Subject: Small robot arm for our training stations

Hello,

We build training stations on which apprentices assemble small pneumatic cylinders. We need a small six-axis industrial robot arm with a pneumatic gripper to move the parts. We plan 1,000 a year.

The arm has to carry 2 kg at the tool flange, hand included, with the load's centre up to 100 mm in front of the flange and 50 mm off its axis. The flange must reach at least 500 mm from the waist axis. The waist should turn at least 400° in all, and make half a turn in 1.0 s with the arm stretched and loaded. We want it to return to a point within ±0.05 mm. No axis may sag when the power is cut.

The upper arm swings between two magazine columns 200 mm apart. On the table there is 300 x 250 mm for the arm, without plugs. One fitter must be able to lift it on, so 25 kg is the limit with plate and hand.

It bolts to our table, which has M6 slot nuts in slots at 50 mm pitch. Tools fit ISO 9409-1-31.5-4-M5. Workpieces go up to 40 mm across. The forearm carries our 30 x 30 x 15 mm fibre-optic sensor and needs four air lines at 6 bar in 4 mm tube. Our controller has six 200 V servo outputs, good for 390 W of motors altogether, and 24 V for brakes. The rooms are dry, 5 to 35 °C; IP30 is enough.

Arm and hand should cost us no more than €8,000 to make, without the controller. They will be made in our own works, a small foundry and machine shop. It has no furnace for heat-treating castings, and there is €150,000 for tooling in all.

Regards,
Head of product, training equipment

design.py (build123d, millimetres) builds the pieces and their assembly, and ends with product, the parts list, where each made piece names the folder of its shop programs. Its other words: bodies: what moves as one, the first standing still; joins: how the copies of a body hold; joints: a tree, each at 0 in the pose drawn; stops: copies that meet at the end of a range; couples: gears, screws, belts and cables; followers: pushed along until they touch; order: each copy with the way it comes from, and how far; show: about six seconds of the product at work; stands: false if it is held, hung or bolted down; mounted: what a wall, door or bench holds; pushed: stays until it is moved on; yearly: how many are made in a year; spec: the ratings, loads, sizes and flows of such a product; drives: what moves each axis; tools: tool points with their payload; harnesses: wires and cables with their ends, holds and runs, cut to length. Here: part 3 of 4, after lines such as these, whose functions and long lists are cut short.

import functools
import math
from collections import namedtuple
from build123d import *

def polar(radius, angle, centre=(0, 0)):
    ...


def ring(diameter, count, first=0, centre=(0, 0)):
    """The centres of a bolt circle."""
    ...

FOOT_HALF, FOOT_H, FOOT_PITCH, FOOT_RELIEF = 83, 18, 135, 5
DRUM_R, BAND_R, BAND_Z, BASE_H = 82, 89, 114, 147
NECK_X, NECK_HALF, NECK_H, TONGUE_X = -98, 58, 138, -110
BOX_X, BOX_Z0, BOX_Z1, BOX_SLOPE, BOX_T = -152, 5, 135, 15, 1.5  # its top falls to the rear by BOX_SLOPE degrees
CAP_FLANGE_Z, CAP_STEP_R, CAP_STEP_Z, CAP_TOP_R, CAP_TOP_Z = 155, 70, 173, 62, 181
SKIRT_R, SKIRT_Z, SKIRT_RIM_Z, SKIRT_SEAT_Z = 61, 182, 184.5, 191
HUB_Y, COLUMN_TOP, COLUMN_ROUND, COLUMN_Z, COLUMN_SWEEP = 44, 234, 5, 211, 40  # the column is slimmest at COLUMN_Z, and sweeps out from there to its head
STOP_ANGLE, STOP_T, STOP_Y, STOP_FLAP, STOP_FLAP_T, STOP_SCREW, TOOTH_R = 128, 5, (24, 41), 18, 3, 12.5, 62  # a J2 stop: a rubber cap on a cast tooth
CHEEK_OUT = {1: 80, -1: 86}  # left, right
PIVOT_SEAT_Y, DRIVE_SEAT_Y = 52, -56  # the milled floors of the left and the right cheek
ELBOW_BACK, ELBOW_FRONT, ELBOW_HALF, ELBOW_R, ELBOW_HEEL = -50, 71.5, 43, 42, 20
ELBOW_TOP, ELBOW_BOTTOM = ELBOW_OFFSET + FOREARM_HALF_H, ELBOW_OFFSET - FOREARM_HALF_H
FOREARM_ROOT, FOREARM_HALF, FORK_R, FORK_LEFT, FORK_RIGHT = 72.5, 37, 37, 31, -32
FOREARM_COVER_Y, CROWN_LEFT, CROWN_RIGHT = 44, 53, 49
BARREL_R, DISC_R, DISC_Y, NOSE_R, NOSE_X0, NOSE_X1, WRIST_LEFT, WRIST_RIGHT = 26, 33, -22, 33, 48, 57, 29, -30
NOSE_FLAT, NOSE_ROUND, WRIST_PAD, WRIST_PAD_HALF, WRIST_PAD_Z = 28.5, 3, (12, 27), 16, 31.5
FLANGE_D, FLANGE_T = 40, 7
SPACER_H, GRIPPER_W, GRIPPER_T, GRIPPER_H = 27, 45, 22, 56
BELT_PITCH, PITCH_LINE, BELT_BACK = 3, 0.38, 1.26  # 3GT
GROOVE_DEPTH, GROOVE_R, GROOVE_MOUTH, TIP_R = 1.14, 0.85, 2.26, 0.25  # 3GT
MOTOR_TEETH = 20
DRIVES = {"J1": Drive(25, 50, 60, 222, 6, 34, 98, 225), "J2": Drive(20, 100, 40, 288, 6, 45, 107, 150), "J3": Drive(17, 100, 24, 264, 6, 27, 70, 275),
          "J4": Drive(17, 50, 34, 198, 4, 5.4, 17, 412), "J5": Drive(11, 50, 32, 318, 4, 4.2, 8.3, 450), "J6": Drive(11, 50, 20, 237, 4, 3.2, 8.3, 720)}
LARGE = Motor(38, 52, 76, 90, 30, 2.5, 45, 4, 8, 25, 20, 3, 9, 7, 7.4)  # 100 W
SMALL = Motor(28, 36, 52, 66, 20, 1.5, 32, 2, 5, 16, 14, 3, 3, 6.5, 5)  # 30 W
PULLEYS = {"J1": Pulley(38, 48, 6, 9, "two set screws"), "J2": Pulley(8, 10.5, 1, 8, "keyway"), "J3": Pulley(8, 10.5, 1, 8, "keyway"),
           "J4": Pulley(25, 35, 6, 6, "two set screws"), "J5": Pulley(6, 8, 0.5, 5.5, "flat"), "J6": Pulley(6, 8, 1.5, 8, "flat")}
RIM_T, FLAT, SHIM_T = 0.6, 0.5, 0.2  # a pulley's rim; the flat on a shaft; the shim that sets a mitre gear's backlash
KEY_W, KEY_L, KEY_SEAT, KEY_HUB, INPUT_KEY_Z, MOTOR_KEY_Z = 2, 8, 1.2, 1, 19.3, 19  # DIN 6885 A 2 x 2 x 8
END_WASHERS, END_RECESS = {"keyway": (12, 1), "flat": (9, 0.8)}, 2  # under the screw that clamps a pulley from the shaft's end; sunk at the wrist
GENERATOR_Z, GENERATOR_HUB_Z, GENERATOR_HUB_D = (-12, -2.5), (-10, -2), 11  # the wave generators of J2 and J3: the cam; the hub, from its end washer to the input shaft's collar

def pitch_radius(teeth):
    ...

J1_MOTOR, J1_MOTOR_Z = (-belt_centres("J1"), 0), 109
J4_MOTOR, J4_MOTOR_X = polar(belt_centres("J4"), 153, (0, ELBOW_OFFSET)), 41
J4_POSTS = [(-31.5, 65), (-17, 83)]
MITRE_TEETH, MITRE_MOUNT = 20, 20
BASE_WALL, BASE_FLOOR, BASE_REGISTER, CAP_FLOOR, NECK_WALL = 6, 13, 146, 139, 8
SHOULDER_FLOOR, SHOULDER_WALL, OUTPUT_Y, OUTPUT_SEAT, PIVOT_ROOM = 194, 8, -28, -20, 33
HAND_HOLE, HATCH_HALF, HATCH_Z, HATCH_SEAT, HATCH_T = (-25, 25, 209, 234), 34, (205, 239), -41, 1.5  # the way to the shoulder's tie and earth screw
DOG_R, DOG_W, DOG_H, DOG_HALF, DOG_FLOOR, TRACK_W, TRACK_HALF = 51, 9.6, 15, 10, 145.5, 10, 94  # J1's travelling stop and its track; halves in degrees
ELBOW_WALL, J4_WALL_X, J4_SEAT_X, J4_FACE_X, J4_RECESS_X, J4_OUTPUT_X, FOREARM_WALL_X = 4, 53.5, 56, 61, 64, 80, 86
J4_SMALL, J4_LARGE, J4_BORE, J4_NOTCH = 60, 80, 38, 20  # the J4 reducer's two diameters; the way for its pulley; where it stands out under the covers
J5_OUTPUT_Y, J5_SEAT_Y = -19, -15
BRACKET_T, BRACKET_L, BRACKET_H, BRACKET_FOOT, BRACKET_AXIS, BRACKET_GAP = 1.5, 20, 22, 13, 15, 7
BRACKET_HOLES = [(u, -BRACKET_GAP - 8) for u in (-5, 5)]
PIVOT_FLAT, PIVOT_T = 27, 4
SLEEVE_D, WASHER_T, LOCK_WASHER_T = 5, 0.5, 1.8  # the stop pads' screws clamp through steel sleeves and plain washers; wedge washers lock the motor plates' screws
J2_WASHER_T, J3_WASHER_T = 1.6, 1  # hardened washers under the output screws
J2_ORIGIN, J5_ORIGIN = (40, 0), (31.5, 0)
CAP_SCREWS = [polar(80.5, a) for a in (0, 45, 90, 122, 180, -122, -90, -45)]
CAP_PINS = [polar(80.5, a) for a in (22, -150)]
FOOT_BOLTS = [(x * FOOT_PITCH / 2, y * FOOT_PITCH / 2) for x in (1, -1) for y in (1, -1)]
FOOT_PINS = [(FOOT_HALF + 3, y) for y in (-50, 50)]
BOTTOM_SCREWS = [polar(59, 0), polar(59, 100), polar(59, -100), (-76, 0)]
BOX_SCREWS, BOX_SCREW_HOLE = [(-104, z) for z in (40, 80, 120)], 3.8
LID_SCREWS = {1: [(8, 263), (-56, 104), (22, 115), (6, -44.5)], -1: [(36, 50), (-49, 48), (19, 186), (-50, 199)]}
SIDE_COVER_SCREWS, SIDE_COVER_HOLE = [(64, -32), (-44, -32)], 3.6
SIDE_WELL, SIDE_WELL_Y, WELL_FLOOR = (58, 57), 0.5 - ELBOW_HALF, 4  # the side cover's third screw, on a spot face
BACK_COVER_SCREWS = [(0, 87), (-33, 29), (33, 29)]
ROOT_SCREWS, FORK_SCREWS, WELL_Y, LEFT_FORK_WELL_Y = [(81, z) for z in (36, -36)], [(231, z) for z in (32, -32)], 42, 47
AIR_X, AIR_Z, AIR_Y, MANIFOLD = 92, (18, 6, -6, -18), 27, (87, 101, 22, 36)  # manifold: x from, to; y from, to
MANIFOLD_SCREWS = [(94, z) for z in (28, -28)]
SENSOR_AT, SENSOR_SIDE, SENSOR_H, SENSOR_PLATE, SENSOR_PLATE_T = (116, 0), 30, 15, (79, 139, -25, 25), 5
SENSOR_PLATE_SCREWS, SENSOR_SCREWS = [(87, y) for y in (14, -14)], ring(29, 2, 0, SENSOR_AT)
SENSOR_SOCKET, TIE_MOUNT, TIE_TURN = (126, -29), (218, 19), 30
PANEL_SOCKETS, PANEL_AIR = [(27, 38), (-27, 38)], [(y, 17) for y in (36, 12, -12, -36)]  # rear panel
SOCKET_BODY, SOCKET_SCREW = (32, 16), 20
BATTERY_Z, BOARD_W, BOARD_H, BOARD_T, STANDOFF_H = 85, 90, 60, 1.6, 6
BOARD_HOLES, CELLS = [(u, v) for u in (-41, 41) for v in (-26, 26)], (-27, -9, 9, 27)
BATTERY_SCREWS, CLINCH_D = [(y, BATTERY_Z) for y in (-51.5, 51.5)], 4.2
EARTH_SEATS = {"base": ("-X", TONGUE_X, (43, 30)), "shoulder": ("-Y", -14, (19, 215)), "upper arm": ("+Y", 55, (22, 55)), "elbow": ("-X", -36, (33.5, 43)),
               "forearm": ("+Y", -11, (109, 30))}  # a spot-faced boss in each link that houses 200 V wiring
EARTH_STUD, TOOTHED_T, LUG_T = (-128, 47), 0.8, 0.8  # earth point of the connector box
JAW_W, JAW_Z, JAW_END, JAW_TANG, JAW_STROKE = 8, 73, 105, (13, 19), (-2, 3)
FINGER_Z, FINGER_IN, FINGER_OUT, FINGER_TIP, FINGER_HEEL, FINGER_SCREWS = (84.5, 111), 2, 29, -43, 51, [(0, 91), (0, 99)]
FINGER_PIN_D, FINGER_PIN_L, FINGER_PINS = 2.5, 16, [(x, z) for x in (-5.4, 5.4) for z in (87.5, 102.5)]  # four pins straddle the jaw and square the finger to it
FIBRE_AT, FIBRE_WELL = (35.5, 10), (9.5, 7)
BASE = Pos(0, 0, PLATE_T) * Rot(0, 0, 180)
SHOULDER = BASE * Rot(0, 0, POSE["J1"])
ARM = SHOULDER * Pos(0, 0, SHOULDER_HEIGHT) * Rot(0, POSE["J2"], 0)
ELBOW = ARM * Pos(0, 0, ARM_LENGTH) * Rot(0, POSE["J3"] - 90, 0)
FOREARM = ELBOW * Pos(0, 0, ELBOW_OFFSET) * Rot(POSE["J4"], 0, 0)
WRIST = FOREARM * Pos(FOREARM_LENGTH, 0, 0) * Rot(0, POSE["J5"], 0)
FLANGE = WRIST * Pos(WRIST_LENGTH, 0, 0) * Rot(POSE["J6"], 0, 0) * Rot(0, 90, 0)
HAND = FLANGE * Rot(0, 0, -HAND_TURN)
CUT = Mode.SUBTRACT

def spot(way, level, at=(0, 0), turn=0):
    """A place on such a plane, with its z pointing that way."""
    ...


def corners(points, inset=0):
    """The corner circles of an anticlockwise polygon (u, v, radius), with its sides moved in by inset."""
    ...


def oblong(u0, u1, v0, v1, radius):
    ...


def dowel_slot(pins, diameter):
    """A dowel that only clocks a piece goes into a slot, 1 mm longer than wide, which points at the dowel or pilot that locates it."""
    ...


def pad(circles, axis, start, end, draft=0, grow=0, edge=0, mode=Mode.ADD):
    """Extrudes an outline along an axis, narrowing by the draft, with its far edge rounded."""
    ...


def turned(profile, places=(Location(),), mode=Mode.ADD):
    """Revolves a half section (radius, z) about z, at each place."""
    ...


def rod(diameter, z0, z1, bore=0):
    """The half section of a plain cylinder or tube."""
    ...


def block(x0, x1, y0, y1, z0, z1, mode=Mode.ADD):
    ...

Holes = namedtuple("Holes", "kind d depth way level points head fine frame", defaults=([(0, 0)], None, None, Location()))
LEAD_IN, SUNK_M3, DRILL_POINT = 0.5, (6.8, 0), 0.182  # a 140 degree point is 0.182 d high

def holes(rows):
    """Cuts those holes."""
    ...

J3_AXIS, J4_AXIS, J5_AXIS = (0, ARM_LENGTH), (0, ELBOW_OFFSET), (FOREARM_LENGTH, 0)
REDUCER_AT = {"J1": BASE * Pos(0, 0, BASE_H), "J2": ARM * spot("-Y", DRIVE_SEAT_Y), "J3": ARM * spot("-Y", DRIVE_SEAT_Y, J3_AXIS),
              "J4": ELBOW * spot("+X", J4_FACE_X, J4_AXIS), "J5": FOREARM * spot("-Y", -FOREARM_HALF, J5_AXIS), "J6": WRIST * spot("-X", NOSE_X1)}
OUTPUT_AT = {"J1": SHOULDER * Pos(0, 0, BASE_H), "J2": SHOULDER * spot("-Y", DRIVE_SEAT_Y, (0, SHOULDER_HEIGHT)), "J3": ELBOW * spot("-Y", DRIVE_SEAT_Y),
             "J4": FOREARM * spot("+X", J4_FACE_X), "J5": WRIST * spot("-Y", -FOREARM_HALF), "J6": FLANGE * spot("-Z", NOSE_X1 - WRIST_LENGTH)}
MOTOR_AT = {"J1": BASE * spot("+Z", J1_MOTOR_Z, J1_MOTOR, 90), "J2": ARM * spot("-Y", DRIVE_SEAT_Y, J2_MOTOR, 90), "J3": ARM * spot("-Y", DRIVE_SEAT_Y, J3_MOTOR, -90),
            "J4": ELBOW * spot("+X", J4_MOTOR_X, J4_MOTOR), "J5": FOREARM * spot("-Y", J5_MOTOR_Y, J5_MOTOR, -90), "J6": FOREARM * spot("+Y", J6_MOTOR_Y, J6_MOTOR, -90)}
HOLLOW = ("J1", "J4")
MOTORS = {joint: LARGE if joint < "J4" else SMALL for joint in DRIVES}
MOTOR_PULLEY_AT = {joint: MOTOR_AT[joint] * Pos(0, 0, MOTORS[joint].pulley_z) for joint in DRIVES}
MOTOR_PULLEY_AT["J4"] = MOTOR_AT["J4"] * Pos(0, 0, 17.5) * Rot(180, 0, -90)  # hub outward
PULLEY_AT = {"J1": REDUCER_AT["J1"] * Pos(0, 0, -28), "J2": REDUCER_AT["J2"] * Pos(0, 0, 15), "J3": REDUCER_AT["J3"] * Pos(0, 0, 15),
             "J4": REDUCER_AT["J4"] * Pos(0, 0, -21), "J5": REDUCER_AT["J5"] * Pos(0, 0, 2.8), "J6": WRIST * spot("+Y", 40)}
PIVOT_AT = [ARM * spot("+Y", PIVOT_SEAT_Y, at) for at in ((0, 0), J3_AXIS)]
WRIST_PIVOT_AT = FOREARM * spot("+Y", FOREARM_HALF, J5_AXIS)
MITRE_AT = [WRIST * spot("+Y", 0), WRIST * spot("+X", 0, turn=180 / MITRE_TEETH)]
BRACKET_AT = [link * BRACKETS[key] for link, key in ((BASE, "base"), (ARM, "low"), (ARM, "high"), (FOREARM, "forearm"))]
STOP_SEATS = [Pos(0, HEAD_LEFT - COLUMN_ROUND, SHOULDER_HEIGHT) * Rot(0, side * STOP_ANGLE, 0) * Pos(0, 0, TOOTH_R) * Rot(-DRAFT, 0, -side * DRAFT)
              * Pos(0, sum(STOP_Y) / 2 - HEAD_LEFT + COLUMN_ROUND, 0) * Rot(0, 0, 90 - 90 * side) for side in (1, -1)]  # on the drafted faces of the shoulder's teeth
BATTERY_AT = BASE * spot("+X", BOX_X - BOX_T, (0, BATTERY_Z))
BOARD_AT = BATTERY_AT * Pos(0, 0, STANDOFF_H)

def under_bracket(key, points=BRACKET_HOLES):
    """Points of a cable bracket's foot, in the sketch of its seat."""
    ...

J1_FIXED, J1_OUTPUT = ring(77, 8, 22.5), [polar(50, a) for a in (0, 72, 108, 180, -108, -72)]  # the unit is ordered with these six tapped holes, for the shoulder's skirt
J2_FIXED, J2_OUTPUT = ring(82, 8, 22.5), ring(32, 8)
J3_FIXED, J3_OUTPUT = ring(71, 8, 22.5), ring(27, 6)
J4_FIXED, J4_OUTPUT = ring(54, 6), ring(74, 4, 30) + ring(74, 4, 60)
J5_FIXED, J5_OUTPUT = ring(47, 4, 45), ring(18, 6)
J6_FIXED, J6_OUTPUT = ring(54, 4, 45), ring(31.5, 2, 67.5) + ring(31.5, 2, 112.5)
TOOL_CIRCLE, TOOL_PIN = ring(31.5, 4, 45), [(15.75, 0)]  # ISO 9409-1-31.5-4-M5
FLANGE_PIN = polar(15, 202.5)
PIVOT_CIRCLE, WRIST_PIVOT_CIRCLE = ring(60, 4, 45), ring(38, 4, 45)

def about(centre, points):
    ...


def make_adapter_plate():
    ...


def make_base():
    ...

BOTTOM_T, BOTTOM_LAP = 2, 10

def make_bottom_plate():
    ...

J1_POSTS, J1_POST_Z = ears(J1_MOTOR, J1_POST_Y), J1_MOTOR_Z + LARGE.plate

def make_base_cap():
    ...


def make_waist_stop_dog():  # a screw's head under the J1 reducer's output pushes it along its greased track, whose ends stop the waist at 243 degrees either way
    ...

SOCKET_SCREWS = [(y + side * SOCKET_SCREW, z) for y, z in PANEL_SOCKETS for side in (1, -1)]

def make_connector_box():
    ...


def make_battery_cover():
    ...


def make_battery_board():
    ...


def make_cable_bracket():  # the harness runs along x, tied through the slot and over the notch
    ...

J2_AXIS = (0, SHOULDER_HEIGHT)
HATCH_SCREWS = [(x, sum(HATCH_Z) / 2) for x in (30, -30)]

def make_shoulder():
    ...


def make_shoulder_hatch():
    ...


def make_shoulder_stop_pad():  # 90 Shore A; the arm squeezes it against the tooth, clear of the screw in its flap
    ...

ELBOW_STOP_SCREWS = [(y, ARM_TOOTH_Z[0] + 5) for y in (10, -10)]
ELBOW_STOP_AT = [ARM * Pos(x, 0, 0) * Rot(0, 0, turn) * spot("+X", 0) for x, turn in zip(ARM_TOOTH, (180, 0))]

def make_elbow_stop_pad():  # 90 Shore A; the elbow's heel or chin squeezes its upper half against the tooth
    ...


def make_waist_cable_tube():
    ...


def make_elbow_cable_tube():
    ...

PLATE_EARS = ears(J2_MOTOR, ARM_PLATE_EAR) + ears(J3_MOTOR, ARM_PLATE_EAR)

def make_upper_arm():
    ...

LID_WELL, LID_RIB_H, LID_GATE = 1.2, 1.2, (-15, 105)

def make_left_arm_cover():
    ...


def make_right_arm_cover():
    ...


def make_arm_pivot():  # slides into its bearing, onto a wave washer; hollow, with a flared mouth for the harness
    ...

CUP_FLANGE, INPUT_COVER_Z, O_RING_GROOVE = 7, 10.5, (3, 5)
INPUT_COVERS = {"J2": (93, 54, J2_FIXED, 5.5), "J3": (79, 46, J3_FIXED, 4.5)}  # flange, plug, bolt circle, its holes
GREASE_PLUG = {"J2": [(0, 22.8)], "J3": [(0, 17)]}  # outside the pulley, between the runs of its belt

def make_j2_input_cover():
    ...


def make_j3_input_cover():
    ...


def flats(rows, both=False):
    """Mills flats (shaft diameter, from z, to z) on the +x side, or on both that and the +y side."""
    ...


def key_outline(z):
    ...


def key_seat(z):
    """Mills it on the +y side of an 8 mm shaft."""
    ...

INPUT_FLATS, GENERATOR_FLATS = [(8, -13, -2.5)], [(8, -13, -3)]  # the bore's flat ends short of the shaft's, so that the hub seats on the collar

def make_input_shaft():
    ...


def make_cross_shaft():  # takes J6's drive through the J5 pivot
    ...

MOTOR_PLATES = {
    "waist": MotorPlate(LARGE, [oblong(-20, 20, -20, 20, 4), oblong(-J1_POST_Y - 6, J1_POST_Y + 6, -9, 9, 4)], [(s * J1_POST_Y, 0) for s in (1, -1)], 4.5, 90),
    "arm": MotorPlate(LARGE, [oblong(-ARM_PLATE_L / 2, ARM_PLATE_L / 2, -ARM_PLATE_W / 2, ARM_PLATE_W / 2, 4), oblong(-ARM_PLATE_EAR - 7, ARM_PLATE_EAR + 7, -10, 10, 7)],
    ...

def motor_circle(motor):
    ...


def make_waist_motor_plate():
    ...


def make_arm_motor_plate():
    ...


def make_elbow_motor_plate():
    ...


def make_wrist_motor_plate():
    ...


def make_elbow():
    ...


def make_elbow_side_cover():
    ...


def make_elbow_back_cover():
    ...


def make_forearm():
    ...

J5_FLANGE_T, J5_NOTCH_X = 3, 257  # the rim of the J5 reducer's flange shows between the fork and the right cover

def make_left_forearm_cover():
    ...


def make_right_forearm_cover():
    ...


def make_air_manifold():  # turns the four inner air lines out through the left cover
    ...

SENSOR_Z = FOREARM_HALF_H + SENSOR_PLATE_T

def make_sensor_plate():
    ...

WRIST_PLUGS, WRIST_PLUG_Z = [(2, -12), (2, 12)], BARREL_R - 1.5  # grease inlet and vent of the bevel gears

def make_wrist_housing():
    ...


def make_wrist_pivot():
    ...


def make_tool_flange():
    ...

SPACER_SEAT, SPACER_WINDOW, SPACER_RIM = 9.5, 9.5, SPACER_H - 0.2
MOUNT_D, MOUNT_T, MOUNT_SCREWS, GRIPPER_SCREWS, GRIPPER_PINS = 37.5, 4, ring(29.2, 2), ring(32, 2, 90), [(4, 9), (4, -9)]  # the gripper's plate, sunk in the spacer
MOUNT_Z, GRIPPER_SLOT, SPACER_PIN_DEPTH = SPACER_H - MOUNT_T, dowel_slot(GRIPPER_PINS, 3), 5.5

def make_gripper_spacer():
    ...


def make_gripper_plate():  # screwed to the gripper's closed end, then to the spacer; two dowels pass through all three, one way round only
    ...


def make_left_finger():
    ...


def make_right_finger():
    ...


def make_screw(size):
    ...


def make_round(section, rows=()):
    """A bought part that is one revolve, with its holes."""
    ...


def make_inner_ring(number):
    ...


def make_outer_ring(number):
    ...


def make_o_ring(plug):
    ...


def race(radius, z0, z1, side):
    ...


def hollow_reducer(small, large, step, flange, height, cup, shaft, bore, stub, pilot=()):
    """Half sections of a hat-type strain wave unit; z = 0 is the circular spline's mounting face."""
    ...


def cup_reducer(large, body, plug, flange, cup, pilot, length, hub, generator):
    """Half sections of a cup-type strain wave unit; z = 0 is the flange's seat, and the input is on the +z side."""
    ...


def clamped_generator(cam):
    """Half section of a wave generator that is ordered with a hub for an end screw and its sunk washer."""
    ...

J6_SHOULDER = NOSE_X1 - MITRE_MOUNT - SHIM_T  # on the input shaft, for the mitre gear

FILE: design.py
REDUCERS = {
    "J1": hollow_reducer(85, 110, 14, 9, SKIRT_Z - BASE_H, 31.5, 38, 29, 28, [(29.99, 35), (29.99, 37), (19.05, 37)]),
    "J2": cup_reducer(93, 72, 54, CUP_FLANGE, 25.4, 56, 28, 12, clamped_generator(49.6)),
    "J3": cup_reducer(79, 63, 46, CUP_FLANGE, 21.5, 48, 28, 12, clamped_generator(41.8)),
    "J4": hollow_reducer(J4_SMALL, J4_LARGE, 8, 4, J4_OUTPUT_X - J4_FACE_X, 21.5, 25, 19, 21),
    "J5": cup_reducer(2 * FORK_R, 40, 8.2, J5_FLANGE_T, 14, 28, 18, 8.5, [(0, -7), (13.4, -7), (13.4, -2), (4, -2), (4, 2.8), (3, 2.8), (3, 6.6), (0, 6.6)]),
    "J6": {"circular spline": [(14.1, 1), (19.99, 1), (19.99, 20.5), (19.5, 21), (4.05, 21), (4.05, 15), (14.1, 15)],
           "bearing outer ring": [(NOSE_R - 0.5, -5), (NOSE_R, -4.5), (NOSE_R, 0), (19.99, 0), (19.99, 1), *race(18.55, 1, -5, 1)],
           "bearing inner ring": [(0, -3.5), (8, -3.5), (8, -6), (18.5, -6), *race(18.5, -4.7, 0.7, -1), (0, 0.7)],
           "flexspline": [(0, 0.7), (7, 0.7), (7, 2), (14, 2), (14, 14), (13.5, 14), (13.5, 2.5), (0, 2.5)],
           "wave generator": [(0, 8), (13.4, 8), (13.4, 13), (4, 13), (4, J6_SHOULDER), (2.5, J6_SHOULDER), (2.5, 50), (0, 50)]}}
REDUCER_HOLES = {
    "J1 circular spline": [Holes("tap", 4, 10, "-Z", 0, J1_FIXED)], "J1 flexspline": [Holes("tap", 5, 9, "+Z", 35, J1_OUTPUT)],
    "J1 bearing outer ring": [Holes("tap", 6, 10.5, "-Z", 14, [(DOG_R, 0)])],
    "J2 circular spline": [Holes("drill", 5.5, CUP_FLANGE, "+Z", CUP_FLANGE, J2_FIXED)], "J2 bearing inner ring": [Holes("tap", 6, 11.7, "-Z", -28, J2_OUTPUT)],
    "J3 circular spline": [Holes("drill", 4.5, CUP_FLANGE, "+Z", CUP_FLANGE, J3_FIXED)], "J3 bearing inner ring": [Holes("tap", 5, 11.7, "-Z", -28, J3_OUTPUT)],
    "J4 circular spline": [Holes("tap", 3, 6.2, "-Z", 0, J4_FIXED)], "J4 bearing outer ring": [Holes("drill", 3.4, 12, "-Z", 8, J4_OUTPUT)],
    "J4 flexspline": [Holes("drill", 3.4, 12, "-Z", 8, J4_OUTPUT)],
    "J5 circular spline": [Holes("drill", 3.4, 3, "+Z", 3, J5_FIXED, SUNK_M3), Holes("drill", 3.4, 3, "+Z", 3, [J5_ORIGIN])],
    "J5 bearing inner ring": [Holes("tap", 3, 8.2, "-Z", -18, J5_OUTPUT)], "J5 wave generator": [Holes("tap", 3, 7, "+Z", 6.6)],
    "J6 bearing outer ring": [Holes("drill", 3.4, 5, "-Z", -5, J6_FIXED, SUNK_M3)],
    "J6 bearing inner ring": [Holes("tap", 2.5, 6.7, "-Z", -6, J6_OUTPUT)]}


def make_reducer_part(joint, part):
    with BuildPart() as piece:
        turned(REDUCERS[joint][part])
        holes(REDUCER_HOLES.get(f"{joint} {part}", ()))
        if (joint, part) == ("J6", "bearing outer ring"):  # its flange shows, with the two flats of the wrist's nose
            block(-NOSE_FLAT, NOSE_FLAT, -40, 40, -10, 10, Mode.INTERSECT)
        if (joint, part) == ("J6", "bearing inner ring"):  # takes the tool flange's pin
            pad(dowel_slot([(0, 0), (FLANGE_PIN[0], -FLANGE_PIN[1])], 3), "Z", -6, -1.5, mode=CUT)
        if part == "wave generator" and joint in INPUT_COVERS:
            with BuildPart(mode=CUT):  # 8 mm bore with a flat
                turned(rod(8, *GENERATOR_HUB_Z))
                flats(GENERATOR_FLATS)
        elif part == "wave generator":
            flats([{"J1": (38, -29, -22), "J4": (25, -22, -15), "J5": (6, 2.8, 10), "J6": (5, 37.5, 44.5)}[joint]], both=joint in HOLLOW)
    return piece.part


Socket = namedtuple("Socket", "part plug place size")  # a motor's 200 V socket, then that of its encoder and brake; z points out of the mouth
MOTOR_SOCKETS = {LARGE: [Socket("encoder", "Micro-Fit 2x2", spot("+X", -7, (-8, -95)), (12, 10, 10)), Socket("encoder", "JST GH 9", spot("+X", -7, (8, -95)), (15, 10, 10))],
                 SMALL: [Socket("brake", "Micro-Fit 2x2", spot("-Y", -5, (17.5, -44), 90), (11, 7, 10)), Socket("encoder", "JST GH 9", spot("-Y", -5, (16, -59), 90), (14, 10, 10))]}


def motor_holes(motor):
    return [Holes("tap", 3, 7, "+Z", 0, motor_circle(motor))]


def make_motor_part(motor, part):
    """Stator, brake, encoder or rotor of a servo motor; z = 0 is its mounting face."""
    half, running = motor.side / 2, motor.shaft + 0.1
    case = oblong(-half, half, -half, half, 2.5)
    with BuildPart() as piece:
        if part == "stator":
            pad(case, "Z", -motor.stator, 0)
            turned(rod(motor.pilot, 0, motor.pilot_h))
            turned(rod(motor.rotor + 1, 4 - motor.stator, -6), mode=CUT)
            turned(rod(running, -motor.stator, motor.pilot_h), mode=CUT)
            holes(motor_holes(motor))
        elif part == "brake":
            pad(case, "Z", -motor.brake, -motor.stator)
            turned(rod(running, -motor.brake, -motor.stator), mode=CUT)
            turned(rod(motor.side - 7, -motor.stator - 4, -motor.stator), mode=CUT)
        elif part == "encoder":
            pad(oblong(2 - half, half - 2, 2 - half, half - 2, 2.5), "Z", -motor.brake, -motor.encoder, edge=1.5)
            turned(rod(motor.side - 7, -motor.brake - 6, -motor.brake), mode=CUT)
        else:
            turned(rod(motor.shaft, -motor.brake - 4, motor.shaft_l))
            turned(rod(motor.rotor, 5 - motor.stator, -7))  # magnets
            turned(rod(motor.side - 9, -motor.stator - 3, -motor.stator - 1))  # brake disc
            turned(rod(motor.side - 9, -motor.brake - 4, -motor.brake - 3))  # code disc
            flats([(motor.shaft, 3.5, motor.shaft_l + 1)], both=motor is SMALL)
            if motor is LARGE:
                key_seat(MOTOR_KEY_Z)
        for socket in MOTOR_SOCKETS[motor]:
            if socket.part == part:
                with Locations(socket.place):
                    Box(*socket.size, align=(Align.CENTER, Align.CENTER, Align.MAX))
    return piece.part


def make_key(z):
    with BuildPart() as key:
        pad(key_outline(0), "Y", 4 - KEY_SEAT, 4 - KEY_SEAT + KEY_W)
    return Pos(0, 0, z) * key.part


def toothed(teeth):
    """The outline of a 3GT pulley: round grooves between rounded tips."""
    tip = pitch_radius(teeth) - PITCH_LINE
    half = math.degrees(GROOVE_MOUTH / 2 / (tip - TIP_R))
    groove = ((tip - TIP_R, -half, TIP_R), (tip - GROOVE_DEPTH + GROOVE_R, 0, -GROOVE_R), (tip - TIP_R, half, TIP_R))
    return [(*polar(r, 360 * k / teeth + a), radius) for k in range(teeth) for r, a, radius in groove]


def pulley_bore(diameter, length, fixing):
    with BuildPart(mode=Mode.PRIVATE) as bore:
        turned(rod(diameter + 0.02, 0, length))
        if fixing == "keyway":
            block(-KEY_W / 2, KEY_W / 2, 0, diameter / 2 + KEY_HUB, 0, length)
        elif fixing == "flat":
            flats([(diameter + 0.02, 0, length)])
    add(bore.part, mode=CUT)


def set_screw_holes(bore, hub_d, hub, ways=("+X", "+Y")):
    return [Holes("tap", 3, (hub_d - bore) / 2 + 1, way, hub_d / 2, [(0, hub / 2)]) for way in ways]


def motor_pulley_holes(motor):  # a key and a set screw on the main motors, two set screws on the small ones
    return set_screw_holes(motor.shaft, motor.shaft + 7, motor.hub, ["+X"] if motor is LARGE else ["+X", "+Y"])


def pulley_holes(joint):
    return set_screw_holes(*PULLEYS[joint][:3]) if joint in HOLLOW else []


def make_motor_pulley(motor):
    rim, z0 = 2 * (pitch_radius(MOTOR_TEETH) - PITCH_LINE) + 4, motor.hub + RIM_T
    z1 = z0 + motor.width
    with BuildPart() as wheel:
        turned(rod(motor.shaft + 7, 0, motor.hub))
        turned(rod(rim, motor.hub, z0))
        pad(toothed(MOTOR_TEETH), "Z", z0, z1)
        turned(rod(rim, z1, z1 + RIM_T))
        pulley_bore(motor.shaft, z1 + RIM_T, "keyway" if motor is LARGE else "two set screws")
        holes(motor_pulley_holes(motor))
    return wheel.part


def make_pulley(joint):
    bore, hub_d, hub, width, fixing = PULLEYS[joint]
    with BuildPart() as wheel:
        turned(rod(hub_d, 0, hub))
        pad(toothed(DRIVES[joint].teeth), "Z", hub, hub + width)
        pulley_bore(bore, hub + width, fixing)
        if fixing == "flat":
            turned(rod(END_WASHERS[fixing][0] + 0.5, hub + width - END_RECESS, hub + width), mode=CUT)
        holes(pulley_holes(joint))
    return wheel.part


def make_belt(joint):  # drawn as its back, in the motor pulley's frame
    motor, drive = MOTORS[joint], DRIVES[joint]
    far = (MOTOR_PULLEY_AT[joint].inverse() * PULLEY_AT[joint]).position
    wheels = [(0, 0, pitch_radius(MOTOR_TEETH) - PITCH_LINE), (far.X, far.Y, pitch_radius(drive.teeth) - PITCH_LINE)]
    z0 = motor.hub + RIM_T + (motor.width - drive.width) / 2
    with BuildPart() as belt:
        pad(wheels, "Z", z0, z0 + drive.width, grow=BELT_BACK)
        pad(wheels, "Z", z0, z0 + drive.width, grow=0.02, mode=CUT)
    return belt.part


MITRE_HOLE = Holes("tap", 3, 6.5, "+X", 8, [(0, MITRE_MOUNT - 3.5)])


def make_mitre_gear():  # module 1; the cone's apex is the origin
    cone, face = MITRE_TEETH / math.sqrt(2), 4.5
    flank = [(-1.6, 0.92), (-0.6, 0.86), (0, 0.72), (0.5, 0.54), (1, 0.3)]  # height over the pitch cone, half thickness
    with BuildPart() as gear:
        def on_cone(height, scale=1):
            return scale * (cone + height) / math.sqrt(2), scale * (cone - height) / math.sqrt(2)
        toe = 1 - face / cone
        turned([(2.51, on_cone(-1.25, toe)[1]), on_cone(-1.25, toe), on_cone(-1.25), (8, 12), (8, MITRE_MOUNT), (2.51, MITRE_MOUNT)])
        with BuildPart(mode=Mode.PRIVATE) as tooth:
            for scale in (0.999, toe + 0.001):
                with BuildSketch(Plane((on_cone(0, scale)[0], 0, on_cone(0, scale)[1]), (1, 0, -1), (1, 0, 1))):
                    Polygon(*[(scale * h, -scale * t) for h, t in flank], *[(scale * h, scale * t) for h, t in flank[::-1]], align=None)
            loft(ruled=True)
        with PolarLocations(0, MITRE_TEETH):
            add(tooth.part)
        holes([MITRE_HOLE])
    return gear.part


FITTING_L = 12


def make_air_fitting():
    return make_round([(1, -3.5), (2.5, -3.5), (2.5, 0), (4, 0), (4, 9), (3, 9), (3, 10.5), (4, 10.5), (4, FITTING_L), (2, FITTING_L), (2, 3), (1, 3)])


def make_bulkhead_union():
    return make_round([(2, -14), (4, -14), (4, 0), (5.5, 0), (5.5, 4), (4, 4), (4, 11), (2, 11), (2, 2), (1.25, 2), (1.25, -5), (2, -5)])


def make_nut(d, flats_, height):
    with BuildPart() as nut:
        with BuildSketch():
            RegularPolygon(flats_ / 2, 6, major_radius=False)
            Circle(d / 2, mode=CUT)
        extrude(amount=height)
    return nut.part


def make_clinch_nut():
    return make_round([(1.5, -0.9), (CLINCH_D / 2, -0.9), (CLINCH_D / 2, 0), (3.15, 0), (3.15, 1.5), (1.5, 1.5)])


SOCKET_DEPTH, SOCKET_HOLES = 8, Holes("tap", 3, 4.5, "+Z", -BOX_T, ring(2 * SOCKET_SCREW, 2))


def make_panel_socket():  # its flange lies behind the panel, so that it comes out with the harness
    w, h = (size / 2 for size in SOCKET_BODY)
    with BuildPart() as socket:
        pad(oblong(-w, w, -h, h, 2), "Z", -SOCKET_DEPTH, 12)
        pad(oblong(-SOCKET_SCREW - 4, SOCKET_SCREW + 4, -h - 3, h + 3, 3), "Z", -BOX_T, -BOX_T - SOCKET_HOLES.depth)
        pad(oblong(1.5 - w, w - 1.5, 1.5 - h, h - 1.5, 1), "Z", 4, 12, mode=CUT)
        holes([SOCKET_HOLES])
    return socket.part


def make_sensor_socket():
    return make_round([(0, -8), (4, -8), (4, 0), (5.5, 0), (5.5, 4), (4, 4), (4, 12), (2.8, 12), (2.8, 5), (0, 5)])


def make_sensor():
    half = SENSOR_SIDE / 2
    with BuildPart() as sensor:
        pad(corners([(-half, -half + 8, 1), (-half + 8, -half, 1), (half, -half, 2), (half, half, 2), (-half, half, 2)]), "Z", 0, SENSOR_H, edge=0.8)
        turned(rod(8, 0, 9), [Rot(0, 0, 225) * spot("+X", 15, (0, SENSOR_H / 2))])
        holes([Holes("drill", 3.4, SENSOR_H, "+Z", SENSOR_H, ring(29, 2, -45), (6, 3.2))])
    return sensor.part


def make_fibre_clamp():
    with BuildPart() as clamp:
        pad(oblong(-5, 13, 1, SENSOR_H - 1, 1.5), "X", SENSOR_SIDE / 2, SENSOR_SIDE / 2 + 7, edge=1)
    return clamp.part


def make_fibre_head():
    return make_round([(0, -6), (2, -6), (2, 0), (3.5, 0), (3.5, 2), (1.8, 2), (1.8, 6), (0, 6)])


def make_tie_mount():
    with BuildPart() as mount:
        pad(oblong(-7, 7, -7, 7, 1.5), "Z", 0, 1.5)
        block(-4, 4, -3, 3, 1.5, 4.5)
        block(-2, 2, -3, 3, 1.5, 3.2, CUT)
    return mount.part


GRIPPER_CAP_Z, GRIPPER_END = SPACER_H + 36, SPACER_H + GRIPPER_H
GRIPPER_SPIGOT = rod(16, GRIPPER_CAP_Z - 3, GRIPPER_CAP_Z)  # the guide closes the cylinder
GRIPPER_PORTS = Holes("tap", 5, 5, "+Y", GRIPPER_W / 2, [(-5, SPACER_H + z) for z in (9, 27)])
GRIPPER_BASE = [Holes("tap", 3, 7, "-Z", SPACER_H, GRIPPER_SCREWS), Holes("bore", 3, 3, "-Z", SPACER_H, GRIPPER_PINS[:1])]  # blind, and outside the cylinder's bore


def make_gripper_part(part):
    with BuildPart() as piece:
        if part == "jaw":
            block(-JAW_W / 2, JAW_W / 2, 2, GRIPPER_W / 2, JAW_Z, GRIPPER_END + 1)
            block(-JAW_W / 2 - 2, JAW_W / 2 + 2, 6, 17, JAW_Z, JAW_Z + 4)
            block(-JAW_W / 2, JAW_W / 2, *JAW_TANG, GRIPPER_END, JAW_END)
            holes([Holes("tap", 3, 6, "+Y", JAW_TANG[1], FINGER_SCREWS)])
        else:
            case = oblong(-GRIPPER_T / 2, GRIPPER_T / 2, -GRIPPER_W / 2, GRIPPER_W / 2, 1)
            if part == "body":
                pad(case, "Z", SPACER_H, GRIPPER_CAP_Z)
                turned(GRIPPER_SPIGOT, mode=CUT)
                pad(GRIPPER_SLOT, "Z", SPACER_H, SPACER_H + GRIPPER_BASE[1].depth, mode=CUT)
                holes([GRIPPER_PORTS, *GRIPPER_BASE, Holes("drill", 3.3, GRIPPER_T, "-X", -GRIPPER_T / 2, [(y, SPACER_H + 4.5) for y in (12.5, -12.5)], (7, 1.5))])
                for side in (1, -1):
                    block(2, 5.5, side * (GRIPPER_W / 2 - 3), side * GRIPPER_W, SPACER_H, GRIPPER_CAP_Z, CUT)  # switch slots
            else:
                pad(case, "Z", GRIPPER_CAP_Z, GRIPPER_END)
                turned(GRIPPER_SPIGOT)
                block(-JAW_W / 2 - 0.03, JAW_W / 2 + 0.03, -30, 30, JAW_Z - 0.03, GRIPPER_END, CUT)
                for side in (1, -1):
                    block(-JAW_W / 2 - 2.03, JAW_W / 2 + 2.03, side * (6 + JAW_STROKE[0]), side * (17 + JAW_STROKE[1]), JAW_Z - 0.03, JAW_Z + 4.03, CUT)
    return piece.part


# ================================================================ screws: name: (size, [(body, place), ...])
# Set screws and the screws of reducers, pivots, motors, stops and the hand go in with medium thread lock; grease plugs with thread sealant.
def row(body, frame, way, level, points=((0, 0),)):
    return [(body, frame * spot(way, level, at)) for at in points]


def sides(body, frame, level, points):
    return row(body, frame, "+Y", level, points) + row(body, frame, "-Y", -level, points)


def on_flats(body, frame, shaft, threads, length=4):
    return [s for hole in threads for s in row(body, frame, hole.way, shaft / 2 - FLAT + length, hole.points)]


def end_screws(fixing):
    top = END_WASHERS[fixing][1] - END_RECESS * (fixing == "flat")
    return [s for j, wheel in PULLEYS.items() if wheel.fixing == fixing for s in row("cross shaft" if j == "J6" else f"{j} input", PULLEY_AT[j], "+Z", wheel.hub + wheel.width + top)]


CARRIER = {"J1": "base", "J2": "upper arm", "J3": "upper arm", "J4": "elbow", "J5": "forearm", "J6": "forearm"}  # the link that carries each motor
SENSOR_FRAME = FOREARM * spot("+Z", SENSOR_Z, SENSOR_AT, 45)

EARTH_AT = {link: frame * spot(*seat) for (link, seat), frame in zip(EARTH_SEATS.items(), (BASE, SHOULDER, ARM, ELBOW, FOREARM))}
SCREWS = {
    "Foot bolt": ("ISO4762 M8x30", row("base", BASE, "+Z", FOOT_H + 1.6, FOOT_BOLTS)),
    "Bottom screw": ("ISO7380 M3x10", row("base", BASE, "-Z", FOOT_RELIEF - BOTTOM_T, BOTTOM_SCREWS)),
    "Cap screw": ("ISO4762 M5x12", row("base", BASE, "+Z", CAP_FLANGE_Z - 5, CAP_SCREWS)),
    "Box screw": ("ISO7380 M3x6", sides("base", BASE, NECK_HALF, BOX_SCREWS)),
    "Socket screw": ("ISO7380 M3x6", row("base", BASE, "-X", BOX_X, SOCKET_SCREWS)),
    "Battery cover screw": ("ISO7380 M3x6", row("base", BASE, "-X", BOX_X - BOX_T, BATTERY_SCREWS)),
    "Earth screw": ("ISO4762 M4x10", [(link, place * Pos(0, 0, TOOTHED_T + LUG_T)) for link, place in EARTH_AT.items()]),
    "Hatch screw": ("ISO7380 M3x6", row("shoulder", SHOULDER, "-Y", HATCH_SEAT - HATCH_T, HATCH_SCREWS)),
    "Board screw": ("ISO7380 M3x6", row("base", BOARD_AT, "+Z", BOARD_T, BOARD_HOLES)),
    "Bracket screw": ("ISO7380 M3x6", [s for body, at in zip(("base", "upper arm", "upper arm", "forearm"), BRACKET_AT) for s in row(body, at, "+Z", BRACKET_T, BRACKET_HOLES)]),
    "J1 case screw": ("ISO4762 M4x16", row("base", BASE, "-Z", CAP_FLOOR, J1_FIXED)),
    "J1 output screw": ("ISO4762 M5x16", row("shoulder", SHOULDER, "+Z", SKIRT_SEAT_Z, J1_OUTPUT)),
    "Waist stop screw": ("ISO4762 M6x10", row("shoulder", OUTPUT_AT["J1"], "-Z", 14, [(DOG_R, 0)])),
    "J2 case screw": ("ISO4762 M5x20", row("upper arm", REDUCER_AT["J2"], "+Z", INPUT_COVER_Z, J2_FIXED)),
    "J2 output screw": ("ISO4762 M6x20", row("shoulder", SHOULDER, "+Y", OUTPUT_SEAT + J2_WASHER_T, about(J2_AXIS, J2_OUTPUT))),
    "J3 case screw": ("ISO4762 M4x20", row("upper arm", REDUCER_AT["J3"], "+Z", INPUT_COVER_Z, J3_FIXED)),
    "J3 output screw": ("ISO4762 M5x20", row("elbow", ELBOW, "+Y", OUTPUT_SEAT + J3_WASHER_T, J3_OUTPUT)),
    "J4 case screw": ("ISO4762 M3x10", row("elbow", ELBOW, "-X", J4_SEAT_X, about(J4_AXIS, J4_FIXED))),
    "J4 output screw": ("ISO4762 M3x16", row("forearm", OUTPUT_AT["J4"], "-Z", 8, J4_OUTPUT)),
    "J5 case screw": ("ISO10642 M3x8", row("forearm", REDUCER_AT["J5"], "+Z", 3, J5_FIXED)),
    "J5 output screw": ("ISO4762 M3x10", row("wrist", WRIST, "+Y", J5_SEAT_Y, J5_OUTPUT)),
    "J6 case screw": ("ISO10642 M3x12", row("wrist", REDUCER_AT["J6"], "-Z", -5, J6_FIXED)),
    "J6 output screw": ("ISO4762 M2.5x8", row("flange", FLANGE, "+Z", -3, J6_OUTPUT)),
    "Pivot screw": ("ISO4762 M4x10", [s for at in PIVOT_AT for s in row("upper arm", at, "+Z", PIVOT_T, PIVOT_CIRCLE)]),
    "Wrist pivot screw": ("ISO10642 M3x8", row("forearm", WRIST_PIVOT_AT, "+Z", 3, WRIST_PIVOT_CIRCLE)),
    "Motor screw": ("ISO4762 M3x8", [s for j, motor in MOTORS.items() for s in row(CARRIER[j], MOTOR_AT[j], "+Z", motor.plate, motor_circle(motor))]),
    "Motor plate screw": ("ISO4762 M4x12", row("base", BASE, "-Z", J1_MOTOR_Z - LOCK_WASHER_T, J1_POSTS) + row("upper arm", ARM, "-Y", DRIVE_SEAT_Y - LARGE.plate - LOCK_WASHER_T, PLATE_EARS)
                          + row("elbow", ELBOW, "-X", J4_MOTOR_X - LOCK_WASHER_T, J4_POSTS)),
    "Wrist motor plate screw": ("ISO4762 M3x10", [s for j in ("J5", "J6") for s in row("forearm", MOTOR_AT[j], "+Z", SMALL.plate + LOCK_WASHER_T, MOTOR_PLATES["wrist"].slots)]),
    "Motor set screw": ("ISO4026 M3x4", [s for j, motor in MOTORS.items() for s in on_flats(f"{j} rotor", MOTOR_PULLEY_AT[j], motor.shaft, motor_pulley_holes(motor))]),
    "Pulley set screw": ("ISO4026 M3x5", [s for j in HOLLOW for s in on_flats(f"{j} input", PULLEY_AT[j], PULLEYS[j].bore, pulley_holes(j), 5)]),
    "Arm pulley screw": ("ISO7380 M3x8", end_screws("keyway")),
    "Input hub screw with thread lock": ("ISO7380 M3x8", [s for j in INPUT_COVERS for s in row(f"{j} input", REDUCER_AT[j], "-Z", GENERATOR_HUB_Z[0] - END_WASHERS["keyway"][1])]),
    "Wrist pulley screw": ("ISO7380 M3x6", end_screws("flat")),
    "Gear set screw": ("ISO4026 M3x4", [s for body, at in zip(("cross shaft", "J6 input"), MITRE_AT) for s in on_flats(body, at, 5, [MITRE_HOLE])]),
    "Grease plug": ("ISO7380 M4x6", [s for j in INPUT_COVERS for s in row("upper arm", REDUCER_AT[j], "+Z", INPUT_COVER_Z, GREASE_PLUG[j])]),
    "Wrist grease plug": ("ISO7380 M3x6", row("wrist", WRIST, "+Z", WRIST_PLUG_Z, WRIST_PLUGS)),
    "Shoulder stop screw": ("ISO7380 M3x10", [s for seat in STOP_SEATS for s in row("shoulder", SHOULDER * seat, "+Z", STOP_FLAP_T + WASHER_T, [(STOP_SCREW, 0)])]),
    "Elbow stop screw": ("ISO7380 M3x10", [s for at in ELBOW_STOP_AT for s in row("upper arm", at, "+Z", STOP_T + WASHER_T, ELBOW_STOP_SCREWS)]),
    "Arm cover screw": ("ISO7380 M3x6", [s for way, side in (("+Y", 1), ("-Y", -1)) for s in row("upper arm", ARM, way, side * (CHEEK_OUT[side] - LID_WELL), LID_SCREWS[side])]),
    "Side cover screw": ("ISO7380 M3x6", row("elbow", ELBOW, "+Z", ELBOW_TOP, SIDE_COVER_SCREWS)),
    "Side well screw": ("ISO7380 M3x10", row("elbow", ELBOW, "-Y", SIDE_WELL_Y - WELL_FLOOR, [SIDE_WELL])),
    "Back cover screw": ("ISO7380 M3x10", row("elbow", ELBOW, "-X", ELBOW_BACK - WELL_FLOOR, BACK_COVER_SCREWS)),
    "Forearm cover screw": ("ISO7380 M3x10", sides("forearm", FOREARM, WELL_Y, ROOT_SCREWS) + row("forearm", FOREARM, "-Y", -WELL_Y, FORK_SCREWS)),
    "Fork cover screw": ("ISO7380 M3x16", row("forearm", FOREARM, "+Y", LEFT_FORK_WELL_Y, FORK_SCREWS)),
    "Manifold screw": ("ISO4762 M3x20", row("forearm", FOREARM, "+Y", MANIFOLD[3], MANIFOLD_SCREWS)),
    "Sensor plate screw": ("ISO4762 M4x10", row("forearm", FOREARM, "+Z", SENSOR_Z, SENSOR_PLATE_SCREWS)),
    "Sensor screw": ("ISO4762 M3x16", row("forearm", FOREARM, "+Z", SENSOR_Z + SENSOR_H - 3.2, SENSOR_SCREWS)),
    "Spacer screw": ("ISO4762 M5x16", row("flange", HAND, "+Z", SPACER_SEAT, TOOL_CIRCLE)),
    "Gripper screw": ("ISO4762 M3x10", row("flange", HAND, "-Z", MOUNT_Z, GRIPPER_SCREWS)),
    "Gripper plate screw": ("ISO10642 M3x10", row("flange", HAND, "+Z", SPACER_H, MOUNT_SCREWS)),
    "Finger screw": ("ISO7380 M3x16", row("left jaw", HAND, "+Y", FINGER_OUT, FINGER_SCREWS) + row("right jaw", HAND, "-Y", -FINGER_OUT, FINGER_SCREWS))}


def screws(name):
    size, places = SCREWS[name]
    return [place * make_screw(size) for _, place in places]


def under(name, thickness):
    """The places of the washers under those screws."""
    return [place * Pos(0, 0, -thickness) for _, place in SCREWS[name][1]]


def end_washers(name, fixing):
    diameter, thickness = END_WASHERS[fixing]
    return [place * make_round(rod(diameter, 0, thickness, 3.2)) for place in under(name, thickness)]


CLINCH_NUTS = [BASE * spot("-Z", FOOT_RELIEF - BOTTOM_T, at) for at in under_bracket("base")] + [BASE * spot("+X", BOX_X + BOX_T, at) for at in BATTERY_SCREWS]
BOX_EARTH_AT = BASE * spot("+Z", BOX_Z0 + BOX_T, EARTH_STUD)
FITTINGS = (row("forearm", FOREARM, "+X", MANIFOLD[1], [(AIR_Y, z) for z in AIR_Z]) + row("forearm", FOREARM, "+Y", MANIFOLD[3], [(AIR_X, z) for z in AIR_Z])
            + row("flange", HAND, "+Y", GRIPPER_W / 2, GRIPPER_PORTS.points))
PIVOT_SEATS = [SHOULDER * spot("+Y", HUB_Y - 7, J2_AXIS), ELBOW * spot("+Y", HUB_Y - 7)]
WRIST_SEAT = WRIST * spot("+Y", WRIST_LEFT - 7)
INPUT_BEARINGS = [REDUCER_AT[joint] * Pos(0, 0, z) for joint in INPUT_COVERS for z in (3, 10)]
CROSS_BEARINGS = [WRIST_PIVOT_AT * Pos(0, 0, z) for z in (-15, -2)]
TIE_MOUNT_AT = FOREARM * spot("+Y", CROWN_LEFT, TIE_MOUNT, -TIE_TURN)
FIBRE_HEAD_AT = HAND * spot("-Z", FINGER_Z[0] + FIBRE_WELL[1], (FIBRE_AT[0], -FIBRE_AT[1]))
SENSOR_SOCKET_AT = FOREARM * spot("-Y", -FOREARM_HALF, SENSOR_SOCKET)

if __name__ == "__main__":
    assembly = Compound(children=[
        BASE * make_adapter_plate(),  # Adapter plate-1
        BASE * make_base(),  # Base-1
        BASE * make_bottom_plate(),  # Bottom plate-1
        BASE * make_base_cap(),  # Base cap-1
        BASE * Pos(0, 0, DOG_FLOOR) * Rot(0, 0, 180) * make_waist_stop_dog(),  # Waist stop dog-1
        BASE * make_connector_box(),  # Connector box-1
        BATTERY_AT * make_battery_cover(),  # Battery cover-1
        BOARD_AT * make_battery_board(),  # Battery board-1
        SHOULDER * make_shoulder(),  # Shoulder-1
        SHOULDER * Pos(0, 0, SKIRT_Z + 4) * make_waist_cable_tube(),  # Waist cable tube-1
        SHOULDER * spot("-Y", HATCH_SEAT, (0, sum(HATCH_Z) / 2)) * make_shoulder_hatch(),  # Shoulder hatch-1
        *[SHOULDER * seat * make_shoulder_stop_pad() for seat in STOP_SEATS],  # Shoulder stop pad
        ARM * make_upper_arm(),  # Upper arm-1
        ARM * make_left_arm_cover(),  # Left arm cover-1
        ARM * make_right_arm_cover(),  # Right arm cover-1
        *[place * make_elbow_stop_pad() for place in ELBOW_STOP_AT],  # Elbow stop pad
        *[place * make_arm_pivot() for place in PIVOT_AT],  # Arm pivot
        REDUCER_AT["J2"] * make_j2_input_cover(),  # J2 input cover-1
        REDUCER_AT["J3"] * make_j3_input_cover(),  # J3 input cover-1
        *[REDUCER_AT[joint] * make_input_shaft() for joint in INPUT_COVERS],  # Input shaft
        ELBOW * make_elbow(),  # Elbow-1
        ELBOW * make_elbow_side_cover(),  # Elbow side cover-1
        ELBOW * make_elbow_back_cover(),  # Elbow back cover-1
        FOREARM * make_forearm(),  # Forearm-1
        FOREARM * make_left_forearm_cover(),  # Left forearm cover-1
        FOREARM * make_right_forearm_cover(),  # Right forearm cover-1
        FOREARM * make_air_manifold(),  # Air manifold-1
        FOREARM * make_sensor_plate(),  # Sensor plate-1
        FOREARM * spot("+X", J4_OUTPUT_X) * make_elbow_cable_tube(),  # Elbow cable tube-1
        WRIST * make_wrist_housing(),  # Wrist housing-1
        WRIST_PIVOT_AT * make_wrist_pivot(),  # Wrist pivot-1
        WRIST * spot("+Y", FOREARM_HALF) * make_cross_shaft(),  # Cross shaft-1
        FLANGE * make_tool_flange(),  # Tool flange-1
        HAND * make_gripper_spacer(),  # Gripper spacer-1
        HAND * make_gripper_plate(),  # Gripper plate-1
        HAND * make_left_finger(),  # Left finger-1
        HAND * make_right_finger(),  # Right finger-1
        *[place * make_cable_bracket() for place in BRACKET_AT],  # Cable bracket
        MOTOR_AT["J1"] * make_waist_motor_plate(),  # Waist motor plate-1
        *[MOTOR_AT[joint] * make_arm_motor_plate() for joint in ("J2", "J3")],  # Arm motor plate
        MOTOR_AT["J4"] * make_elbow_motor_plate(),  # Elbow motor plate-1
        *[MOTOR_AT[joint] * make_wrist_motor_plate() for joint in ("J5", "J6")],  # Wrist motor plate
        MOTOR_AT["J1"] * make_motor_part(LARGE, "stator"),  # Main motor stator-1
        MOTOR_AT["J1"] * make_motor_part(LARGE, "brake"),  # Main motor brake-1
        MOTOR_AT["J1"] * make_motor_part(LARGE, "encoder"),  # Main motor encoder-1
        MOTOR_AT["J1"] * make_motor_part(LARGE, "rotor"),  # Main motor rotor-1
        MOTOR_PULLEY_AT["J1"] * make_motor_pulley(LARGE),  # Main motor pulley-1
        MOTOR_PULLEY_AT["J1"] * make_belt("J1"),  # J1 belt-1
        PULLEY_AT["J1"] * make_pulley("J1"),  # J1 pulley-1
        REDUCER_AT["J1"] * make_reducer_part("J1", "wave generator"),  # J1 wave generator-1
        REDUCER_AT["J1"] * make_reducer_part("J1", "circular spline"),  # J1 circular spline-1
        OUTPUT_AT["J1"] * make_reducer_part("J1", "flexspline"),  # J1 flexspline-1
        REDUCER_AT["J1"] * make_reducer_part("J1", "bearing inner ring"),  # J1 bearing inner ring-1
        OUTPUT_AT["J1"] * make_reducer_part("J1", "bearing outer ring"),  # J1 bearing outer ring-1
        MOTOR_AT["J2"] * make_motor_part(LARGE, "stator"),  # Main motor stator-2
        MOTOR_AT["J2"] * make_motor_part(LARGE, "brake"),  # Main motor brake-2
        MOTOR_AT["J2"] * make_motor_part(LARGE, "encoder"),  # Main motor encoder-2
        MOTOR_AT["J2"] * make_motor_part(LARGE, "rotor"),  # Main motor rotor-2
        MOTOR_PULLEY_AT["J2"] * make_motor_pulley(LARGE),  # Main motor pulley-2
        MOTOR_PULLEY_AT["J2"] * make_belt("J2"),  # J2 belt-1
        PULLEY_AT["J2"] * make_pulley("J2"),  # J2 pulley-1
        REDUCER_AT["J2"] * make_reducer_part("J2", "wave generator"),  # J2 wave generator-1
        REDUCER_AT["J2"] * make_reducer_part("J2", "circular spline"),  # J2 circular spline-1
        OUTPUT_AT["J2"] * make_reducer_part("J2", "flexspline"),  # J2 flexspline-1
        OUTPUT_AT["J2"] * make_reducer_part("J2", "bearing inner ring"),  # J2 bearing inner ring-1
        REDUCER_AT["J2"] * make_reducer_part("J2", "bearing outer ring"),  # J2 bearing outer ring-1
        MOTOR_AT["J3"] * make_motor_part(LARGE, "stator"),  # Main motor stator-3
        MOTOR_AT["J3"] * make_motor_part(LARGE, "brake"),  # Main motor brake-3
        MOTOR_AT["J3"] * make_motor_part(LARGE, "encoder"),  # Main motor encoder-3
        MOTOR_AT["J3"] * make_motor_part(LARGE, "rotor"),  # Main motor rotor-3
        MOTOR_PULLEY_AT["J3"] * make_motor_pulley(LARGE),  # Main motor pulley-3
        MOTOR_PULLEY_AT["J3"] * make_belt("J3"),  # J3 belt-1
        PULLEY_AT["J3"] * make_pulley("J3"),  # J3 pulley-1
        REDUCER_AT["J3"] * make_reducer_part("J3", "wave generator"),  # J3 wave generator-1
        REDUCER_AT["J3"] * make_reducer_part("J3", "circular spline"),  # J3 circular spline-1
        OUTPUT_AT["J3"] * make_reducer_part("J3", "flexspline"),  # J3 flexspline-1
        OUTPUT_AT["J3"] * make_reducer_part("J3", "bearing inner ring"),  # J3 bearing inner ring-1
        REDUCER_AT["J3"] * make_reducer_part("J3", "bearing outer ring"),  # J3 bearing outer ring-1
        MOTOR_AT["J4"] * make_motor_part(SMALL, "stator"),  # Small motor stator-1
        MOTOR_AT["J4"] * make_motor_part(SMALL, "brake"),  # Small motor brake-1
        MOTOR_AT["J4"] * make_motor_part(SMALL, "encoder"),  # Small motor encoder-1
        MOTOR_AT["J4"] * make_motor_part(SMALL, "rotor"),  # Small motor rotor-1
        MOTOR_PULLEY_AT["J4"] * make_motor_pulley(SMALL),  # Small motor pulley-1
        MOTOR_PULLEY_AT["J4"] * make_belt("J4"),  # J4 belt-1
        PULLEY_AT["J4"] * make_pulley("J4"),  # J4 pulley-1
        REDUCER_AT["J4"] * make_reducer_part("J4", "wave generator"),  # J4 wave generator-1
        REDUCER_AT["J4"] * make_reducer_part("J4", "circular spline"),  # J4 circular spline-1
        OUTPUT_AT["J4"] * make_reducer_part("J4", "flexspline"),  # J4 flexspline-1
        REDUCER_AT["J4"] * make_reducer_part("J4", "bearing inner ring"),  # J4 bearing inner ring-1
        OUTPUT_AT["J4"] * make_reducer_part("J4", "bearing outer ring"),  # J4 bearing outer ring-1
        MOTOR_AT["J5"] * make_motor_part(SMALL, "stator"),  # Small motor stator-2
        MOTOR_AT["J5"] * make_motor_part(SMALL, "brake"),  # Small motor brake-2
        MOTOR_AT["J5"] * make_motor_part(SMALL, "encoder"),  # Small motor encoder-2
        MOTOR_AT["J5"] * make_motor_part(SMALL, "rotor"),  # Small motor rotor-2
        MOTOR_PULLEY_AT["J5"] * make_motor_pulley(SMALL),  # Small motor pulley-2
        MOTOR_PULLEY_AT["J5"] * make_belt("J5"),  # J5 belt-1
        PULLEY_AT["J5"] * make_pulley("J5"),  # J5 pulley-1
        REDUCER_AT["J5"] * make_reducer_part("J5", "wave generator"),  # J5 wave generator-1
        REDUCER_AT["J5"] * make_reducer_part("J5", "circular spline"),  # J5 circular spline-1
        OUTPUT_AT["J5"] * make_reducer_part("J5", "flexspline"),  # J5 flexspline-1
        OUTPUT_AT["J5"] * make_reducer_part("J5", "bearing inner ring"),  # J5 bearing inner ring-1
        REDUCER_AT["J5"] * make_reducer_part("J5", "bearing outer ring"),  # J5 bearing outer ring-1
        MOTOR_AT["J6"] * make_motor_part(SMALL, "stator"),  # Small motor stator-3
        MOTOR_AT["J6"] * make_motor_part(SMALL, "brake"),  # Small motor brake-3
        MOTOR_AT["J6"] * make_motor_part(SMALL, "encoder"),  # Small motor encoder-3
        MOTOR_AT["J6"] * make_motor_part(SMALL, "rotor"),  # Small motor rotor-3
        MOTOR_PULLEY_AT["J6"] * make_motor_pulley(SMALL),  # Small motor pulley-3
        MOTOR_PULLEY_AT["J6"] * make_belt("J6"),  # J6 belt-1
        PULLEY_AT["J6"] * make_pulley("J6"),  # J6 pulley-1
        REDUCER_AT["J6"] * Rot(0, 0, -180 / MITRE_TEETH) * make_reducer_part("J6", "wave generator"),  # J6 wave generator-1
        REDUCER_AT["J6"] * make_reducer_part("J6", "circular spline"),  # J6 circular spline-1
        OUTPUT_AT["J6"] * make_reducer_part("J6", "flexspline"),  # J6 flexspline-1
        OUTPUT_AT["J6"] * make_reducer_part("J6", "bearing inner ring"),  # J6 bearing inner ring-1
        REDUCER_AT["J6"] * make_reducer_part("J6", "bearing outer ring"),  # J6 bearing outer ring-1
        *[place * make_mitre_gear() for place in MITRE_AT],  # Mitre gear
        *[place * make_inner_ring("6809") for place in PIVOT_SEATS],  # Pivot bearing inner ring
        *[place * make_outer_ring("6809") for place in PIVOT_SEATS],  # Pivot bearing outer ring
        *[place * make_inner_ring("688") for place in INPUT_BEARINGS],  # Input bearing inner ring
        *[place * make_outer_ring("688") for place in INPUT_BEARINGS],  # Input bearing outer ring
        *[place * make_inner_ring("686") for place in CROSS_BEARINGS],  # Cross shaft bearing inner ring
        *[place * make_outer_ring("686") for place in CROSS_BEARINGS],  # Cross shaft bearing outer ring
        WRIST_SEAT * make_inner_ring("6805"),  # Wrist bearing inner ring-1
        WRIST_SEAT * make_outer_ring("6805"),  # Wrist bearing outer ring-1
        *[place * make_round(rod(49.4, 7, 8, 45.2)) for place in PIVOT_SEATS],  # Pivot wave washer
        WRIST_SEAT * make_round(rod(28.7, 7, 8, 25.2)),  # Wrist wave washer-1
        *[REDUCER_AT[joint] * make_round(rod(10, 8, 10, 8.1)) for joint in INPUT_COVERS],  # Input spacer
        WRIST_PIVOT_AT * make_round(rod(8, -10, -2, 6.1)),  # Cross shaft spacer-1
        *[place * make_round(rod(10, MITRE_MOUNT, MITRE_MOUNT + SHIM_T, 5.05)) for place in MITRE_AT],  # Mitre shim
        *[REDUCER_AT[joint] * make_key(INPUT_KEY_Z) for joint in INPUT_COVERS],  # Input key
        *[MOTOR_AT[joint] * make_key(MOTOR_KEY_Z) for joint in ("J1", "J2", "J3")],  # Motor key
        *[place * make_round(rod(11, 0, J2_WASHER_T, 6.4)) for place in under("J2 output screw", J2_WASHER_T)],  # J2 output washer
        *[place * make_round(rod(10, 0, J3_WASHER_T, 5.3)) for place in under("J3 output screw", J3_WASHER_T)],  # J3 output washer
        *[REDUCER_AT[joint] * make_round([(8, -1.7), (8, 2.3), (5.5, 2.3), (4.8, -0.2), (5.6, -0.8), (6.2, 1.4), (7, 1.4), (7, -1.7)]) for joint in INPUT_COVERS],  # Shaft seal
        REDUCER_AT["J2"] * Pos(0, 0, 4) * make_o_ring(INPUT_COVERS["J2"][1]),  # J2 O-ring-1
        REDUCER_AT["J3"] * Pos(0, 0, 4) * make_o_ring(INPUT_COVERS["J3"][1]),  # J3 O-ring-1
        *end_washers("Arm pulley screw", "keyway"),  # Arm pulley washer
        *end_washers("Input hub screw with thread lock", "keyway"),  # Input hub washer
        *end_washers("Wrist pulley screw", "flat"),  # Wrist pulley washer
        *[BASE * Pos(*at, FOOT_H) * make_round(rod(16, 0, 1.6, 8.4)) for at in FOOT_BOLTS],  # Foot washer
        *[BASE * Pos(*at, -10) * make_round(rod(6, 0, 24)) for at in FOOT_PINS],  # Foot pin
        FLANGE * Pos(*TOOL_PIN[0], -6) * make_round(rod(5, 0, 10)),  # Tool pin-1
        *[BASE * Pos(*at, BASE_H - 6) * make_round(rod(5, 0, 10)) for at in CAP_PINS],  # Cap pin
        FLANGE * Pos(*FLANGE_PIN, -FLANGE_T - 4) * make_round(rod(3, 0, 10)),  # Flange pin-1
        *[HAND * Pos(*at, SPACER_H - 9.2) * make_round(rod(3, 0, 12)) for at in GRIPPER_PINS],  # Gripper pin
        *[place * Pos(0, 0, -FINGER_PIN_L) * make_round(rod(FINGER_PIN_D, 0, FINGER_PIN_L)) for _, place in sides("flange", HAND, FINGER_OUT, FINGER_PINS)],  # Finger pin
        *[BATTERY_AT * Pos(*at) * make_round(rod(CLINCH_D, 0, STANDOFF_H, 3)) for at in BOARD_HOLES],  # Standoff
        BASE * spot("-X", BOX_X, PANEL_SOCKETS[0]) * make_panel_socket(),  # Power socket-1
        BASE * spot("-X", BOX_X, PANEL_SOCKETS[1]) * make_panel_socket(),  # Signal socket-1
        *[place * make_clinch_nut() for place in CLINCH_NUTS],  # Clinch nut
        BASE * Pos(*EARTH_STUD, BOX_Z0) * make_round(rod(4, 0, 10)),  # Earth stud-1
        *[place * make_round(rod(8, 0, TOOTHED_T, 4.3)) for place in (*EARTH_AT.values(), BOX_EARTH_AT)],  # Earth washer
        BOX_EARTH_AT * Pos(0, 0, TOOTHED_T + LUG_T) * make_nut(4, 7, 3.2),  # Earth nut-1
